We need our own pin half for the standard 4 mm solar plug, the one that joins module leads on roofs and in solar parks. Installers get through boxes of them, so it's a cheap mass product: about 2,000,000 a year. They crimp it to 4 or 6 mm² solar cable, with a jacket anywhere from 5.5 to 9 mm and no adapters, and tighten the cable entry with the spanners they carry, at 3 N m. Loose bits vanish on a roof, so give them no more than two things to hold. It gets tucked behind module frames: at most 21 mm across and 70 mm long as delivered.

The socket half is fixed. Its nose is 8.0 mm and 22.5 long, with an O-ring step at its root, so our face needs an 8.1 bore, 23 deep, with a 9.7 mouth, 5 deep. Our 4 mm pin ends 13.5 behind the face. Its two sprung arms enter slots 4.2 by 2.15 mm, starting 5.35 from the axis, and their 1.8 mm hooks catch 6.1 behind the face. Only the usual forked tool may release them. Plugging pushes on the pin with up to 30 N. Mark ours as the minus side.

It carries 30 A at 1,000 V DC, with under 0.1 W lost in our pin's own metal. Keep 8 mm of air and 14 mm of surface between live metal and the outside, and fingers off live parts when unplugged. It lives outdoors for 25 years, -40 to +90 °C, IP68 when plugged, flame class V-0. Latch and cable must each hold an 80 N pull, and the cable entry mustn't shake loose. We're moulders with a small metal shop: our strip presses cut, bend and curl but can't coin solid shapes, and there's no labour for gluing or hand fitting.

---

## What the brief fixes, and what pulls on it

The socket half fixes the front 23 mm. My freedom lies behind it: holding the pin, gripping the cable and keeping water out. 

- **Plugging:** 30 N pushes the pin backward.
- **Pulling:** 80 N on the latch, and 80 N on the cable.
- **Tightening:** 3 N m twists the housing's neck.
- **Cable:** the entry must pass 9 mm and close on 5.5 mm, 1.75 mm a side.

## One body, closed from the rear

One moulded housing carries everything. The pin goes in from the rear until it clicks, and a cap nut closes the entry. The installer holds two things: the preassembled connector and the pin.

| Question | Chosen | Alternative | Why it loses |
|---|---|---|---|
| Gripping 5.5 to 9 mm cable | twelve fingers over a lipped seal, closed by a cone | solid rubber ring, 9.2 inside and 13 outside | to fill down to 5.5 mm it must shorten by 39%, or 3.9 mm on a 10 mm ring; the cone works in the nut's last 1.9 mm |
| Catching the pin | steel ring with four springs | fingers moulded in the housing | their catch faces forward at a radius of 2.3 mm; a core through the 4.2 mm guide hole can't reach it |
| Making the pin | cold-formed wire | turned from 5.6 mm bar | about half the bar becomes chips: 3.2 g each, over 6 t of copper a year |
| Locking the nut | ratchet | one click at full travel | on thick cable the nut stops before the flange and never reaches the click |

A pin rolled from strip is also out, since our presses can't coin its nose and collar.

## Keeping the pin in place

The pin is 30 mm long. A collar, 5.6 mm across, has a 45° ramp in front that meets a matching cone in the housing. Its square rear face is the catch. A guide hole of 4.2 mm keeps the 4 mm contact straight.

The retaining ring's springs are 0.25 × 1.8 × 6.5 mm. They drop behind the collar onto the 4.6 mm shank, which gives a catch 0.5 mm high and 0.4 mm of end play. The pin is round, so it can go in at any turn.

Plugging loads them end-on. With a free tip, each buckles at π²EI/4L² = π² × 190,000 × 0.00234 / (4 × 6.5²) = 26 N, so 104 N for four against 30 N.

Four teeth hold the ring, biting about 0.24 mm into the bore. At 30 N they press the plastic with 30 / (4 × 1.6 × 0.24) = 20 MPa. At 80 N it would be 52 MPa, too much to rely on in damp polyamide, so the cable grip must take the cable's pull.

## Current and distance

The crimp barrel is the smallest copper section behind the contact: 4.6 outside and 3.4 inside leave 7.5 mm², or 4 A/mm² at 30 A. Summed over barrel, shank, collar and contact, the pin has about 0.044 mΩ, so it loses 30² × 0.000044 = 0.04 W. Brass, with about four times the resistance, would lose 0.16 W and miss the limit.

The pin's tip lies 13.5 mm behind the face. At the rear, with the nut fully tight and the pin pulled back through its end play, 14.6 mm of surface remains.

## Closing on any cable

Nut, seal body and housing chamber all pass 9.2 mm. The seal's three lips close to 6.9 mm, and thicker cable folds them. The nut's 40° cone presses the fingertips in by up to 1.5 mm. The fingers are 7.8 mm long and 0.78 mm thick at the root, so the strain is 1.5 × 0.78 × 1.5 / 7.8² = 2.9%. The slits are 1.2 mm wide at the tips and lose 0.8 mm, so the fingers don't jam.

Twelve keys on the claw sit in notches in the housing's end, so the turning nut can't drag the fingers round. The claw also squeezes the seal's flange from 1.9 to 1.5 mm, or 21%, which closes the leak path outside the seal.

The nut runs on M15 × 1.5. Two springy pawls on the neck overlap its twelve teeth by 0.4 mm and lock it within 30°. They engage from about 2.5 mm before the flange; I estimate that 9 mm cable stops the nut 1.9 mm before it at most.

The neck is thinnest under the pawls. Taken as a plain tube, 10.2 outside and 7.9 inside, it sees about 22 MPa of twist at 3 N m. When the nut bottoms on the flange, the thread also stretches the neck, by my estimate with up to 950 N: 950 / 32.7 mm² = 29 MPa. Both sums are cautious: the cuts under the pawls only flatten the 12.9 mm neck on two short arcs, and the flange takes part of the twist once the nut bottoms on it.

## The latch and its thin walls

The windows run through from face to face, so the two mould halves form them without side slides. Each has a guard wall outside it, 0.75 mm thick in the middle and about 0.3 at its edges, which keeps fingers off the hooks but lets the forked tool in. The hooks catch on ledges 0.4 mm high: 80 / (2 × 0.4 × 4) = 25 MPa.

The arm slots and the O-ring's mouth leave only about 0.45 mm of plastic between them, less at the lead-in. The socket half fixes both.

## Pieces at two million a year

| Piece | Material | Process | What it asks of the shape |
|---|---|---|---|
| Housing | PA6 V0 | injection mould, two halves and a core from each end | bores widen toward their ends; rails pocketed to even the walls |
| Cap nut | PA6 V0 | injection mould, unscrewing core | flutes run out at the rounded end; bore narrows one way |
| Clamp claw | PA6 V0 | injection mould opening along the axis | slits open at the tips; hooks without undercut |
| Cable seal | silicone | rubber mould | parts at the back of the flange, away from the sealing faces |
| Retaining ring | stainless spring steel 301 | progressive die | inside bends of at least 1 mm, four thicknesses; open seam |
| Crimp pin | copper, tinned | cold-formed in three blows | no undercut along the axis; barrel 8 deep, under three diameters |

PA6 fills the thin guards and bears the bending of fingers and pawls. Its price is swelling in the wet, which the ring's bite must outlast. Silicone stays soft at -40 °C. Our shop can't make the pin yet: it needs a cold header and tinning besides our strip presses. Whether to invest in these or buy the pins in is still to be asked, and stays open.

## Assembly from one end

1. Stand the housing rear end up and press the ring in to its step.
2. Push the claw over the seal until its hooks drop into the groove.
3. Seat both, keys in notches.
4. Start the nut and leave it 3.7 mm from the flange.
5. On site, crimp the pin, push it in until it clicks, tug it and tighten the nut.

## Against the brief

| Target | Verdict |
|---|---|
| 21 mm across, 70 mm long | met: 18.8 and 62.2 |
| Two things to hold | met |
| Fits the socket half | bores and pin to size; latch to be tested on real partners, because of the thin wall |
| Tool-only release | guards in place; to be tested with the tool |
| 4 and 6 mm² | they fill 44% and 66% of one barrel; both crimps to be tested |
| 30 A at 1,000 V DC | 4 A/mm² in the barrel; heating and insulation to be tested on mated pairs |
| Under 0.1 W in the pin | met: 0.04 W |
| 8 mm air, 14 mm surface | air met: 13.5; surface 14.6 before crimping, which lengthens the barrel a little, and bare strands behind it take more, so to be checked on crimped pins; if they take over 0.6, the nut must be longer |
| Fingers off live parts | met: the 9.7 mouth stops a 12 mm test finger near its tip, and the pin lies 13.5 behind |
| Jacket 5.5 to 9 | 9 fits the 9.2 bores, but pushing it past the lips is to be tested; sealing on 5.5 to be tested, as it rests mostly on the first lip |
| 80 N on the latch | 25 MPa on the ledges; to be tested |
| 80 N on the cable | about 100 N of grip estimated, but not shown for 5.5 mm cable, where mostly one soft lip holds; to be worked out and tested there, and the fingers must close further if it slips |
| 30 N on the pin | 104 N at the springs and 20 MPa at the teeth by calculation; the teeth to be tested in damp plastic |
| 3 N m, with their spanners | about 22 MPa of twist and 29 MPa of pull in the neck by cautious sums, to be tested; spanners to be tried on the nut's flutes, as it has no flats |
| Won't shake loose | ratchet covers the whole cable range by estimate; to be tested |
| IP68, -40 to +90 °C, 25 years | to be tested |
| V-0 | a V-0 grade; to be confirmed at the guards' 0.3 mm edges |
| Minus mark | met: a raised bar on both faces |
| No gluing or hand fitting | met: parts press, drop or screw in |
| Cheap | not costed; pieces and tools to be priced before release |

Weak spots:
- The ring's springs reach about 1,100 to 1,200 MPa as the collar passes. Full-hard 301 is only sure to yield above about 965 MPa, so a harder temper must be specified and its bends tried.
- Spanners can force the nut back, but that wears the pawls, and the fingers keep some of their bend.
- The claw's ring backs only the outer 0.4 mm of the seal's flange; the sleeve backs the rest.

design.py (build123d, millimetres) builds the pieces and their assembly, and ends with product, the parts list, where each made piece names the folder of its shop programs. Its other words: bodies: what moves as one, the first standing still; joins: how the copies of a body hold; joints: a tree, each at 0 in the pose drawn; flexible: thin and springy; stops: copies that meet at the end of a range; followers: pushed along until they touch; order: each copy with the way it comes from, and how far; show: about six seconds of the product at work; stands: false if it is held, hung or bolted down; comes_out: pulls right out; bends: pressed aside as the other moves; limbs: a latch, tab or flap that bends as part of its piece; yearly: how many are made in a year; spec: the ratings, loads, sizes and flows of such a product; tools: tool points with their payload; tolerances: datums, sizes and fits that matter, by piece.

FILE: design.py
"""Solar cable connector, pin half. The axis is x: 0 at the flange's rear face, the mouth toward +x."""
from math import cos, degrees, radians, sin, sqrt, tan

from build123d import *


BODY_D = 18.8
DRAFT, LEAN, LEAD, BLEND = 0.6, 0.1, 0.3, 0.4  # draft in degrees, lean of a shoulder, lead-in, root radius
SLOPE = tan(radians(DRAFT))

# Housing, outside
LENGTH = 38.5
RIM, FLANGE = 0.9, 2.4
RAIL_D, FLAT = 16.9, 4.9
TUBE_D, BAND_D = 11.6, 13.8
BAND_FROM, WAIST_FROM, WAIST_TO = 25.9, 33.9, 36.8
POCKETS = [(2.6, 13.2), (14.5, 25.7)]
POCKET_Z, POCKET_W, POCKET_DEPTH, POCKET_R = 5.15, 2.2, 4, 0.5
WINDOW_FROM, WINDOW_L, WINDOW_IN, WINDOW_OUT, GUARD_W = 27.4, 5, 4.95, 7.7, 5.4
WINDOW_TO = WINDOW_FROM + WINDOW_L
TAB_FOOT, TAB_TOP, TAB_R = (3.6, 3.2), (2.6, 2.3), 0.7
NECK_D, NECK_L = 12.9, 2.8
PAWL_Z, PAWL_T, PAWL_W, PAWL_ANGLE = 6.8, 0.7, 2.2, 34  # its back, section, and how far round the neck its tip lies
PAWL_GAP, PAWL_ROOM, PAWL_ROOT, ROOT_TAPER = 0.5, 1, 2, 15  # free beside and under it; its root
RAIL_PADS = [(13.85, 6.1, 1.3), (35.35, 5.5, 2.6)]  # x, z, diameter
PAD_H, PAD_TAPER, NECK_PAD_D, BAR_L, BAR_W = 0.2, 40, 1.8, 3.5, 0.8
THREAD_D, PITCH, REAR = 15, 1.5, -11  # M15 x 1.5
THREAD_TO = -NECK_L - (THREAD_D - NECK_D) / 2

# Plug face: PV male of the 4 mm family, rated to IEC 62852
SLEEVE_D = 12
MOUTH_D, MOUTH_DEPTH = 9.7, 5
BORE_D, BORE_DEPTH, NOSE_SEAT, BORE_WALL = 8.1, 23, 3, 1.1
PIN_D, PIN_DEPTH = 4, 13.5
PASSAGE_IN, PASSAGE_OUT, PASSAGE_MOUTH, PASSAGE_W = 5.35, 7.35, 7.5, 4.2  # for a hook 1.8 high
PIN_TIP = LENGTH - PIN_DEPTH

# Crimp pin, measured back from its tip. The barrel takes 4 and 6 mm2; the pin for 2.5 mm2 has a smaller bore
PIN_L, NOSE_D, NOSE_L, NOSE_R = 30, 2.2, 1.6, 2
COLLAR_D, COLLAR_FROM, COLLAR_TO, EDGE_R = 5.6, 12.5, 15, 0.1
SHANK_D, BARREL_D, BARREL_L = 4.6, 3.4, 8

# Retaining ring: a rounded square with a spring and a tooth on each side
RING_T, RING_AF, RING_SIDE, RING_L, RING_GRIP, SEAM = 0.25, 6.7, 2, 2.2, 0.08, 0.1
SPRING_L, SPRING_W, SPRING_ANGLE, SPRING_FREE = 6.5, 1.8, 7, 1.5  # as they lie on the shank; free, they lean so much further
TOOTH_L, TOOTH_W, TOOTH_ANGLE = 0.7, 1.6, 35
TAB_ROOT, TAB_BEND_R = 0.2, 1.25
RING_CORNER_R = (RING_AF - RING_SIDE) / 2
RING_R = RING_SIDE / sqrt(2) + RING_CORNER_R

# Housing, middle and rear of the bore
GUIDE_D, COLLAR_SEAT_D, SPRING_ROOM_D, END_PLAY = 4.2, 5.8, 6.9, 0.5
CABLE_D, JACKET_ROOM, FUNNEL = 9.2, 0.6, 30  # the cable's way through nut, seal and housing; the funnel's half angle
SEAT_D, SEAT_L = 11.8, 1.5
KEY_W, KEY_H, KEY_FLANK = 2.1, 0.9, 60  # a crown of teeth between housing and claw
FLOOR = LENGTH - BORE_DEPTH
STEP = PIN_TIP - COLLAR_FROM
RING_FRONT = PIN_TIP - COLLAR_TO - END_PLAY - SPRING_L - TAB_ROOT

# Cap nut, measured back from its mouth
NUT_L, NUT_R, NUT_GAP, NUT_TURN, GRIP_DRAFT = 20, 4.2, 3.7, -3.5, 0.8
FLUTES, FLUTE_FROM, FLUTE_R, FLUTE_END_R, FLUTE_DEPTH = 12, 5.2, 4.7, 0.8, 0.7
NUT_MOUTH_D, NUT_MOUTH_L = 16.7, 2.8
RATCHET, RATCHET_D, RATCHET_LAND, RATCHET_RAMP = 12, 15.5, 0.4, 1.2  # teeth in the mouth
NUT_THREAD_L, NUT_BORE_D, CONE_END, CONE_ANGLE = 12, 13.3, 19.4, 40

# Clamp claw and cable seal, for solar cable (EN 50618) with a jacket of 5.5 to 9
CLAW_D, CLAW_L, CLAW_RING, CLAW_TAPER = 13.1, 8.7, 0.9, 2.1
FINGERS, FINGER_T, FINGER_GAP, HOOK_L, HOOK_D = 12, 0.75, 1.2, 0.7, 9.9
SEAL_D, SEAL_L, SEAL_FLANGE, SEAL_GRIP = 11, 9.4, 1.9, 0.1
LIPS, LIP_D, LIP_PITCH, LIP_RAMP, LIP_R = 3, 6.5, 1.8, 1.3, 0.25
SEAL_END_R = SEAL_D / 2 - (CLAW_L - HOOK_L) * tan(radians(CLAW_TAPER))
FINGERTIP_R = SEAL_D / 2 + FINGER_T - CLAW_L * SLOPE


def half_section(*corners):
    """The face between the axis and a line of (x, radius) corners, to be revolved; a third number rounds its corner."""
    with BuildSketch() as section:
        Polygon((corners[0][0], 0), *[corner[:2] for corner in corners], (corners[-1][0], 0), align=None)
        for x, r, radius in (corner for corner in corners if len(corner) == 3):
            fillet(section.vertices().sort_by_distance((x, r))[0], radius)
    return section.face()


def drafted(d, start, end):
    """The two corners of a bore that widens from d at its start."""
    return (start, d / 2), (end, d / 2 + abs(end - start) * SLOPE)


def front_room():
    """The passages for the partner's latch arms, whose outer sides ramp the hooks in, and the bore for its nose and O-ring."""
    land = LENGTH - MOUTH_DEPTH
    with BuildPart() as room:
        for x, outer, lean in ((LENGTH, PASSAGE_MOUTH, 0), (WINDOW_TO - LEAD, PASSAGE_OUT, (MOUTH_DEPTH + 1) * SLOPE)):
            with BuildSketch(Plane.YZ.offset(x)):
                with Locations((0, (PASSAGE_IN + outer) / 2)):
                    RectangleRounded(PASSAGE_W - 2 * lean, outer - PASSAGE_IN - 2 * lean, BLEND)
        loft(ruled=True)
        mirror(about=Plane.XY)
        revolve(half_section((FLOOR, BORE_D / 2), *drafted(BORE_D, FLOOR + NOSE_SEAT, land - LEAD), (land, BORE_D / 2 + BLEND),
                             *drafted(MOUTH_D, land, LENGTH - 2 * LEAD), (LENGTH, (MOUTH_D + BLEND) / 2)), Axis.X)
    return room.part


def keys():
    """The crown of teeth by which the housing centres the claw and keeps it from turning."""
    with BuildPart() as crown:
        with BuildSketch(*[Plane(Rot(360 * k / FINGERS, 0, 0)).offset(SEAL_D / 2) for k in range(FINGERS)]):
            Trapezoid(KEY_W, KEY_H, KEY_FLANK, rotation=-90, align=(Align.CENTER, Align.MIN))
        extrude(amount=(THREAD_D - SEAL_D) / 2 + LEAN)
    return crown.part


def rear_room():
    """The pin's guide and stop, room for the ring's springs, ring seat, funnel, cable chamber, the seal's seat and the claw's keys."""
    ring_d, seat_r, shoulder = 2 * RING_R - RING_GRIP, SEAT_D / 2, REAR + SEAT_L
    collar_rear, chamber = PIN_TIP - COLLAR_TO, PIN_TIP - PIN_L + JACKET_ROOM
    funnel = chamber + (CABLE_D - ring_d) / 2 / tan(radians(FUNNEL))
    with BuildPart() as room:
        revolve(half_section((FLOOR, GUIDE_D / 2), (STEP - (GUIDE_D - PIN_D) / 2, GUIDE_D / 2),
                             *drafted(COLLAR_SEAT_D, STEP - (COLLAR_SEAT_D - PIN_D) / 2, collar_rear + LEAD),
                             *drafted(SPRING_ROOM_D, collar_rear - LEAD, RING_FRONT),
                             (RING_FRONT, ring_d / 2), *drafted(ring_d, RING_FRONT - RING_L, funnel),
                             *drafted(CABLE_D, chamber, shoulder + LEAN), (shoulder, CABLE_D / 2 + 2 * LEAN),
                             (shoulder, seat_r, LEAN), (REAR, seat_r)), Axis.X)
        with Locations((REAR, 0, 0)):
            add(keys())
    return room.part


def pawl():
    """A springy blade that trails from the neck in the way the nut tightens; its tip is cut square to the nut's teeth."""
    middle = -PAWL_GAP - PAWL_W / 2
    with BuildPart() as blade:
        # Blade, gusset and root
        for thickness, length, taper in ((PAWL_T, PAWL_Z, DRAFT), (PAWL_T + LEAD, LEAD, 45), (PAWL_T + PAWL_ROOM, -PAWL_ROOT, ROOT_TAPER)):
            with BuildSketch(Plane.XZ):
                with Locations((middle, PAWL_Z - thickness / 2)):
                    Rectangle(PAWL_W, thickness)
            extrude(amount=length, taper=taper)
        split(bisect_by=Plane.XZ.rotated((PAWL_ANGLE, 0, 0)), keep=Keep.BOTTOM)
    return blade.part


def raised_details():
    """The polarity bar, the tab at the flange and the ejector pads on the rails."""
    bar_from, sleeve_r = (WAIST_FROM + WAIST_TO - BAR_W) / 2, SLEEVE_D / 2
    with BuildPart() as details:
        revolve(half_section((bar_from, sleeve_r - LEAN), (bar_from + PAD_H, sleeve_r + PAD_H),
                             (bar_from + BAR_W - PAD_H, sleeve_r + PAD_H), (bar_from + BAR_W, sleeve_r - LEAN)), Axis.X)
        Box(2 * LENGTH, BODY_D, BAR_L, align=(Align.CENTER, Align.MAX, Align.CENTER), mode=Mode.INTERSECT)
        for height, (length, width) in ((TUBE_D / 2 - LEAD, TAB_FOOT), (BAND_D / 2, TAB_TOP)):
            with BuildSketch(Plane.XZ.offset(height)):
                with Locations((RIM, 0)):
                    RectangleRounded(FLANGE - RIM + length, width, TAB_R, align=(Align.MIN, Align.CENTER))
        loft()
        with BuildSketch(Plane.XZ.offset(FLAT)):
            for x, z, d in RAIL_PADS:
                with Locations((x, z), (x, -z)):
                    Circle(d / 2)
        extrude(amount=PAD_H, taper=PAD_TAPER)
    return details.part


def pockets():
    """Four pockets in the rails; they leave a wall round the bore."""
    wall_r = BORE_D / 2 + BORE_WALL
    with BuildPart() as cut:
        with BuildSketch(Plane.XZ.offset(FLAT)):
            for start, end in POCKETS:
                with Locations(((start + end) / 2, POCKET_Z), ((start + end) / 2, -POCKET_Z)):
                    RectangleRounded(end - start, POCKET_W, POCKET_R)
        extrude(amount=-POCKET_DEPTH, taper=1)
        fillet(cut.edges().group_by(Axis.Y)[-1], BLEND)
        revolve(half_section((0, wall_r), (LENGTH, wall_r)), Axis.X, mode=Mode.SUBTRACT)
    return cut.part


def windows():
    """Half of the latch windows: they leave the sleeve and two guard walls."""
    middle, sleeve_r = WINDOW_FROM + WINDOW_L / 2, SLEEVE_D / 2
    with BuildPart() as cut:
        with BuildSketch(Plane.XZ.offset(BAND_D / 2)):
            with Locations((middle, 0)):
                Rectangle(WINDOW_L, BODY_D)
        extrude(amount=-BAND_D / 2, taper=DRAFT)
        with BuildPart(mode=Mode.SUBTRACT):
            revolve(half_section((0, sleeve_r), (WINDOW_TO - BLEND, sleeve_r, BLEND), (WINDOW_TO, sleeve_r + BLEND)), Axis.X)
            with BuildSketch(Plane.XZ):
                Rectangle(2 * LENGTH, 2 * WINDOW_IN)
            extrude(amount=BAND_D, taper=DRAFT, mode=Mode.INTERSECT)
        with BuildSketch(Plane.XZ):
            Rectangle(2 * LENGTH, 2 * BODY_D)
            Rectangle(2 * LENGTH, 2 * WINDOW_OUT, mode=Mode.SUBTRACT)
        extrude(amount=GUARD_W / 2, taper=DRAFT, mode=Mode.SUBTRACT)
    return cut.part


def make_housing():
    band_r, sleeve_r, rail_r, tube_r, neck_r = BAND_D / 2, SLEEVE_D / 2, RAIL_D / 2, TUBE_D / 2, NECK_D / 2
    with BuildPart() as housing:
        # Thread and neck, cut back under the two pawls
        revolve(half_section((REAR, CLAW_D / 2 + LEAN), (REAR + 0.4 * PITCH, THREAD_D / 2), (THREAD_TO, THREAD_D / 2), (-NECK_L, neck_r, BLEND),
                             (-LEAD, neck_r), (LEAD, neck_r + 2 * LEAD)), Axis.X)
        for turn in (0, 180):
            with BuildSketch(Plane.XZ.rotated((turn, 0, 0))):
                with Locations((-PAWL_W - 2 * PAWL_GAP, PAWL_Z - PAWL_T - PAWL_ROOM)):
                    Rectangle(NECK_D, NECK_D, align=Align.MIN)
            extrude(amount=THREAD_D / 2, taper=-DRAFT, mode=Mode.SUBTRACT)
            add(pawl(), rotation=(turn, 0, 0))
        # Rails: a round bar between two flats
        with BuildPart():
            revolve(half_section((FLANGE, rail_r), (LENGTH, rail_r, LEAD)), Axis.X)
            Box(2 * LENGTH, 2 * FLAT, BODY_D, mode=Mode.INTERSECT)
        # Flange, tube and bands
        revolve(half_section((-LEAN / 2, CABLE_D / 2), (LEAN, BODY_D / 2), (RIM, BODY_D / 2), (FLANGE, rail_r), (FLANGE + LEAN, tube_r, LEAD),
                             (BAND_FROM - LEAN, tube_r, BLEND), (BAND_FROM + LEAN, band_r), (WAIST_FROM, band_r), (WAIST_FROM + LEAN, sleeve_r),
                             (WAIST_TO - LEAN, sleeve_r, LEAD), (WAIST_TO + LEAN, band_r), (LENGTH, band_r, LEAD)), Axis.X)
        with BuildPart():
            add(raised_details())
            mirror(about=Plane.XZ)
        with BuildPart(mode=Mode.SUBTRACT):
            with BuildSketch(Plane.XZ.offset(neck_r)):  # a sunk ejector pad
                with Locations((-NECK_L / 2, 0)):
                    Circle(NECK_PAD_D / 2)
            extrude(amount=-PAD_H, taper=PAD_TAPER)
            add([pockets(), windows()])
            mirror(about=Plane.XZ)
        add([front_room(), rear_room()], mode=Mode.SUBTRACT)
    return housing.part


def nut_room():
    """Mouth with its ratchet, thread, room for the fingers to spread over a thick cable, and the cone that closes them."""
    thread_r, bore_r, hole_r, mouth_r = THREAD_D / 2, NUT_BORE_D / 2, CABLE_D / 2, NUT_MOUTH_D / 2
    cone_from = (bore_r - hole_r) / tan(radians(CONE_ANGLE)) - CONE_END
    with BuildPart() as room:
        with BuildSketch(Plane.YZ):
            Circle(mouth_r)
            with PolarLocations(0, RATCHET):
                Polygon((RATCHET_D / 2, 0), (BODY_D / 2, 0), (mouth_r, RATCHET_LAND + RATCHET_RAMP), (RATCHET_D / 2, RATCHET_LAND),
                        align=None, mode=Mode.SUBTRACT)
        extrude(amount=-NUT_MOUTH_L, taper=DRAFT)
        revolve(half_section((0, RATCHET_D / 2 + LEAD), (-LEAD, thread_r), (-NUT_THREAD_L, thread_r, BLEND), (-NUT_THREAD_L - PITCH / 2, bore_r),
                             (cone_from, bore_r - LEAN / 2), (-CONE_END, hole_r)), Axis.X)
    return room.part


def make_cap_nut():
    grip_r, hole_r = BODY_D / 2 - FLUTE_FROM * SLOPE, CABLE_D / 2
    end_r = grip_r - (NUT_L - FLUTE_FROM) * tan(radians(GRIP_DRAFT))
    with BuildPart() as nut:
        revolve(half_section((0, BODY_D / 2), (-FLUTE_FROM, grip_r), (-NUT_L, end_r, NUT_R)), Axis.X)
        with BuildPart(mode=Mode.PRIVATE) as flute:
            with BuildSketch(Plane.YZ.offset(-NUT_L)):
                Circle(FLUTE_R)
            extrude(amount=NUT_L - FLUTE_FROM - LEAN, taper=GRIP_DRAFT)
            fillet(flute.faces().sort_by(Axis.X)[-1].edges(), FLUTE_END_R)
        with Locations(*[Rot(360 * (k + 0.5) / FLUTES, 0, 0) * Pos(0, 0, end_r - FLUTE_DEPTH + FLUTE_R) for k in range(FLUTES)]):
            add(flute.part, mode=Mode.SUBTRACT)
        add(nut_room(), mode=Mode.SUBTRACT)
        # Cable hole, with a lead-in
        revolve(half_section((-NUT_L, hole_r + LEAN), (LEAD - NUT_L, hole_r), (0, hole_r)), Axis.X, mode=Mode.SUBTRACT)
    return nut.part


def claw_room():
    """Room for the seal, and the opening between the hooks that sit in its groove."""
    with BuildPart() as room:
        revolve(half_section(*drafted(HOOK_D, -CLAW_L, HOOK_L - CLAW_L), (HOOK_L - CLAW_L, SEAL_END_R), (0, SEAL_D / 2)), Axis.X)
    return room.part


def make_clamp_claw():
    """A keyed ring that presses the seal's flange, and fingers that press its sleeve."""
    with BuildPart() as claw:
        add(keys())
        revolve(half_section((0, CLAW_D / 2), (KEY_H, CLAW_D / 2 - LEAN / 2)), Axis.X, mode=Mode.INTERSECT)
        revolve(half_section((0, SEAT_D / 2), (KEY_H, SEAT_D / 2 + LEAN / 2)), Axis.X, mode=Mode.SUBTRACT)
        revolve(half_section((0, CLAW_D / 2), (LEAD - CLAW_RING, CLAW_D / 2 - LEAN / 2), (-CLAW_RING, SEAL_D / 2 + FINGER_T),
                             (-CLAW_L, FINGERTIP_R, BLEND)), Axis.X)
        add(claw_room(), mode=Mode.SUBTRACT)
        with BuildPart(mode=Mode.SUBTRACT) as slits:
            with BuildSketch(Plane.YZ.offset(-CLAW_L)):
                with PolarLocations(SEAL_D / 2, FINGERS, 180 / FINGERS):
                    Rectangle(CLAW_D / 4, FINGER_GAP)
            extrude(amount=CLAW_L - CLAW_RING, taper=DRAFT)
            fillet(slits.edges().group_by(Axis.X)[-1].group_by(SortBy.LENGTH)[-1], BLEND)
    return claw.part


def seal_room():
    """The bore, with lips that close to 6.9; a thicker cable folds them forward."""
    bore_r = CABLE_D / 2
    lips = [corner for x in (k * LIP_PITCH - SEAL_L for k in range(LIPS)) for corner in ((x + LIP_RAMP, LIP_D / 2, LIP_R), (x + LIP_PITCH, bore_r))]
    with BuildPart() as room:
        revolve(half_section((-SEAL_L, bore_r), *lips, (SEAL_FLANGE - BLEND, bore_r), (SEAL_FLANGE, bore_r + BLEND)), Axis.X)
    return room.part


def make_cable_seal():
    """A sleeve with a groove for the claw's hooks, and a flange that the claw squeezes by a fifth on the housing's shoulder."""
    flange_r, hook_r = SEAT_D / 2 + SEAL_GRIP, HOOK_D / 2
    with BuildPart() as seal:
        revolve(half_section((-SEAL_L, SEAL_END_R, LEAD), (-CLAW_L, SEAL_END_R), (-CLAW_L, hook_r), (HOOK_L - CLAW_L, hook_r),
                             (HOOK_L - CLAW_L, SEAL_END_R), (0, SEAL_D / 2), (0, flange_r), (SEAL_FLANGE, flange_r, LEAD)), Axis.X)
        add(seal_room(), mode=Mode.SUBTRACT)
    return seal.part


def pin_section():
    """Tapered nose, contact, a collar with a ramp in front and a square catch behind, shank and crimp barrel."""
    pin_r, collar_r, shank_r, barrel_r = PIN_D / 2, COLLAR_D / 2, SHANK_D / 2, BARREL_D / 2
    with BuildSketch() as section:
        add(half_section((0, NOSE_D / 2, BLEND), (-NOSE_L, pin_r, NOSE_R), (-COLLAR_FROM, pin_r, LEAD), (pin_r - collar_r - COLLAR_FROM, collar_r, BLEND),
                         (-COLLAR_TO, collar_r, EDGE_R), (-COLLAR_TO, shank_r, EDGE_R), (-PIN_L, shank_r, EDGE_R)))
        add(half_section((-PIN_L, barrel_r + LEAD), (2 * LEAD - PIN_L, barrel_r), (BARREL_L - PIN_L, barrel_r, BLEND)), mode=Mode.SUBTRACT)
    return section.face()


def make_crimp_pin():
    with BuildPart() as pin:
        revolve(pin_section(), Axis.X)
    return pin.part


# Formed strip, along its outer face: arcs as (radius, degrees), flats as lengths. The band's half starts at the bottom
RING = [(RING_CORNER_R, 45), RING_SIDE, (RING_CORNER_R, 90), RING_SIDE, (RING_CORNER_R, 45 - degrees(SEAM / 2 / RING_CORNER_R))]
SPRING = [TAB_ROOT, (TAB_BEND_R, SPRING_ANGLE), SPRING_L]
TOOTH = [TAB_ROOT, (TAB_BEND_R, -TOOTH_ANGLE), TOOTH_L]


def strip_section(runs, below, thickness):
    """The section of a strip that starts so far below the origin."""
    with BuildSketch() as section:
        with BuildLine():
            at, way = Vector(0, -below), Vector(1, 0)
            for run in runs:
                edge = JernArc(at, way, *run) if isinstance(run, tuple) else Line(at, at + way * run)
                at, way = edge @ 1, edge % 1
            offset(amount=thickness, side=Side.LEFT)
        make_face()
    return section.face()


def lengthwise(turn, x, way):
    """A sketch plane that looks forward or back along the axis, square to the flat so many degrees up from the bottom."""
    return Plane(Rot(turn, 0, 0) * Pos(x, 0, 0) * Rot(90, 90 - 90 * way, 0))


def make_retaining_ring():
    """Its springs lean in toward the front, press on the shank and catch the collar; its teeth lean out toward the rear and bite the bore."""
    with BuildPart() as ring:
        with BuildSketch(Plane.YZ):
            add(strip_section(RING, RING_R, RING_T))
        extrude(amount=RING_L, dir=(-1, 0, 0))
        for turn in (45, 135):
            for runs, width, x, way in ((SPRING, SPRING_W, 0, 1), (TOOTH, TOOTH_W, -RING_L, -1)):
                with BuildSketch(lengthwise(turn, x, way)):
                    add(strip_section(runs, RING_AF / 2, RING_T))
                extrude(amount=width / 2, both=True)
        mirror(about=Plane.XZ)
    return ring.part


AXIS_Z = BODY_D / 2


def finger(k):
    """One finger of the claw, which the nut's cone bends inward."""
    turn, root_r = radians(360 * k / FINGERS), (SEAL_D + FINGER_T) / 2
    half = radians(180 / FINGERS) - FINGER_GAP / 3 / root_r
    ys, zs = zip(*[(r * cos(turn + a), r * sin(turn + a)) for r in (HOOK_D / 2 - LEAN, root_r + FINGER_T / 2 + LEAN) for a in (-half, 0, half)])
    return {"name": f"finger {k + 1}", "of": "Clamp claw-1", "box": [[-CLAW_L - LEAN, min(ys), min(zs)], [-CLAW_RING - BLEND, max(ys), max(zs)]],
            "at": [REAR - CLAW_RING - BLEND, root_r * cos(turn), AXIS_Z + root_r * sin(turn)], "axis": [0, -sin(turn), cos(turn)], "range": [0, 13]}


def ratchet_pawl(k):
    """The upper or lower pawl, which the nut's teeth bend inward."""
    side = (-1) ** k
    ys, zs = sorted((-side * LEAN, -side * PAWL_Z)), sorted((side * (PAWL_Z - PAWL_T - LEAN), side * (PAWL_Z + LEAN)))
    return {"name": f"pawl {k + 1}", "of": "Housing-1", "box": [[-PAWL_GAP - PAWL_W - LEAN, ys[0], zs[0]], [LEAN - PAWL_GAP, ys[1], zs[1]]],
            "at": [-PAWL_GAP - PAWL_W / 2, -side * LEAN, AXIS_Z + side * (PAWL_Z - PAWL_T / 2)], "axis": [1, 0, 0], "range": [0, 9]}


LIMBS = [*map(finger, range(FINGERS)), *map(ratchet_pawl, range(2))]
HOUSING_THREAD = {"male": True, "d": THREAD_D, "pitch": PITCH, "from": [REAR, 0, 0], "to": [THREAD_TO, 0, 0]}
NUT_THREAD = {"male": False, "d": THREAD_D, "pitch": PITCH, "from": [-NUT_MOUTH_L, 0, 0], "to": [-NUT_THREAD_L, 0, 0]}
TIGHT, OFF = 360 * NUT_GAP / PITCH, 360 * (REAR + NUT_MOUTH_L + NUT_GAP) / PITCH
BEHIND = [-1, 0, 0]

if __name__ == "__main__":
    assembly = Compound(children=[
        Location((0, 0, AXIS_Z)) * make_housing(),  # Housing-1
        Location((-NUT_GAP, 0, AXIS_Z), (NUT_TURN, 0, 0)) * make_cap_nut(),  # Cap nut-1
        Location((REAR, 0, AXIS_Z)) * make_clamp_claw(),  # Clamp claw-1
        Location((REAR, 0, AXIS_Z)) * make_cable_seal(),  # Cable seal-1
        Location((RING_FRONT, 0, AXIS_Z), (45, 0, 0)) * make_retaining_ring(),  # Retaining ring-1
        Location((PIN_TIP, 0, AXIS_Z)) * make_crimp_pin(),  # Crimp pin-1
    ])

product = {
    "name": "Solar cable connector, pin half (PV male)",
    "yearly": 2000000,
    "pieces": {
        "Housing": {"folder": "housing", "material": "PA6 V0", "finish": "black plastic", "threads": [HOUSING_THREAD]},
        "Cap nut": {"folder": "cap_nut", "material": "PA6 V0", "finish": "black plastic", "threads": [NUT_THREAD]},
        "Clamp claw": {"folder": "clamp_claw", "material": "PA6 V0", "finish": "black plastic", "flexible": True},
        "Cable seal": {"folder": "cable_seal", "material": "silicone", "finish": "red rubber"},
        "Retaining ring": {"folder": "retaining_ring", "material": "stainless spring steel 301", "finish": "stainless steel", "flexible": True},
        "Crimp pin": {"folder": "crimp_pin", "material": "copper", "finish": "tin"},
    },
    "bodies": {"housing": ["Housing-1"], "nut": ["Cap nut-1"]},
    # The ring is only located by its press fit, and is held by its teeth
    "joins": [["Retaining ring-1", "Housing-1", "press"], ["Crimp pin-1", "Retaining ring-1", "snap"]],
    "joints": [{"name": "tighten", "type": "screw", "on": "housing", "moves": "nut", "at": [0, 0, AXIS_Z], "axis": [1, 0, 0],
                "pitch": PITCH, "range": [OFF, TIGHT], "comes_out": True}],
    # On thick cable the nut stops at its torque, up to 1.9 before the flange; the pawls catch from 2.5
    "stops": [{"joint": "tighten", "at": TIGHT, "between": ["Cap nut-1", "Housing-1"]}],
    # The fingers bend along their whole length, not at a hinge, and keep part of that bend
    "limbs": LIMBS,
    "followers": [{"joint": limb["name"], "between": [limb["name"], "Cap nut-1"], "toward": -1} for limb in LIMBS],
    "bends": [["Cable seal-1", "Clamp claw-1"], ["Cable seal-1", "Cap nut-1"]],
    "order": [{"put": ["Housing-1"]},
              {"put": ["Retaining ring-1"], "from": BEHIND, "travel": 25},
              {"group": "gland", "steps": [{"put": ["Cable seal-1"]}, {"put": ["Clamp claw-1"], "from": BEHIND, "travel": 12}]},
              {"put": ["@gland"], "from": BEHIND, "travel": 10},
              {"put": ["Cap nut-1"], "from": BEHIND, "travel": 20},
              # The pin is supplied loose and goes in on site, crimped on its cable; it is drawn in place and not crimped
              {"put": ["Crimp pin-1"], "from": BEHIND, "travel": 60}],
    "show": [{"move": {"tighten": OFF}, "seconds": 2}, {"move": {"tighten": TIGHT}, "seconds": 4}],
    "stands": False,
    # The seat for the partner's 8.0 nose is never under size
    "tolerances": {"Housing": {"features": [{"at": [FLOOR + NOSE_SEAT / 2, 0, BORE_D / 2], "size": [0, 0.15]}]}},
    "spec": {"mates": [["Housing-1", "PV male", [LENGTH, 0, AXIS_Z], [1, 0, 0]]],
             # The latch arms belong to the socket half, and a forked tool releases them through the windows
             "swap": {"pull": BEHIND, "grip": "Housing-1", "release": "latch", "live": False, "tools": True},
             # Ratings of the mated pair, on 4 or 6 mm2 cable and with the nuts tight; 0.25 kA is borne for one second
             "volts": 1000, "amps": 30, "hz": 0, "ka": 0.25, "bil_kv": 12, "watts_lost": 0.3, "cooling": "AN", "ip": "IP68", "grams": 12,
             "size": [LENGTH + NUT_GAP + NUT_L, BODY_D, BODY_D], "use": "outdoor", "celsius": [-40, 90],
             "loads": [{"on": "Housing-1", "newtons": 80, "way": [1, 0, 0], "at": [WINDOW_TO, 0, AXIS_Z + PASSAGE_OUT]},
                       {"joint": "tighten", "newton_metres": 3}]},
}
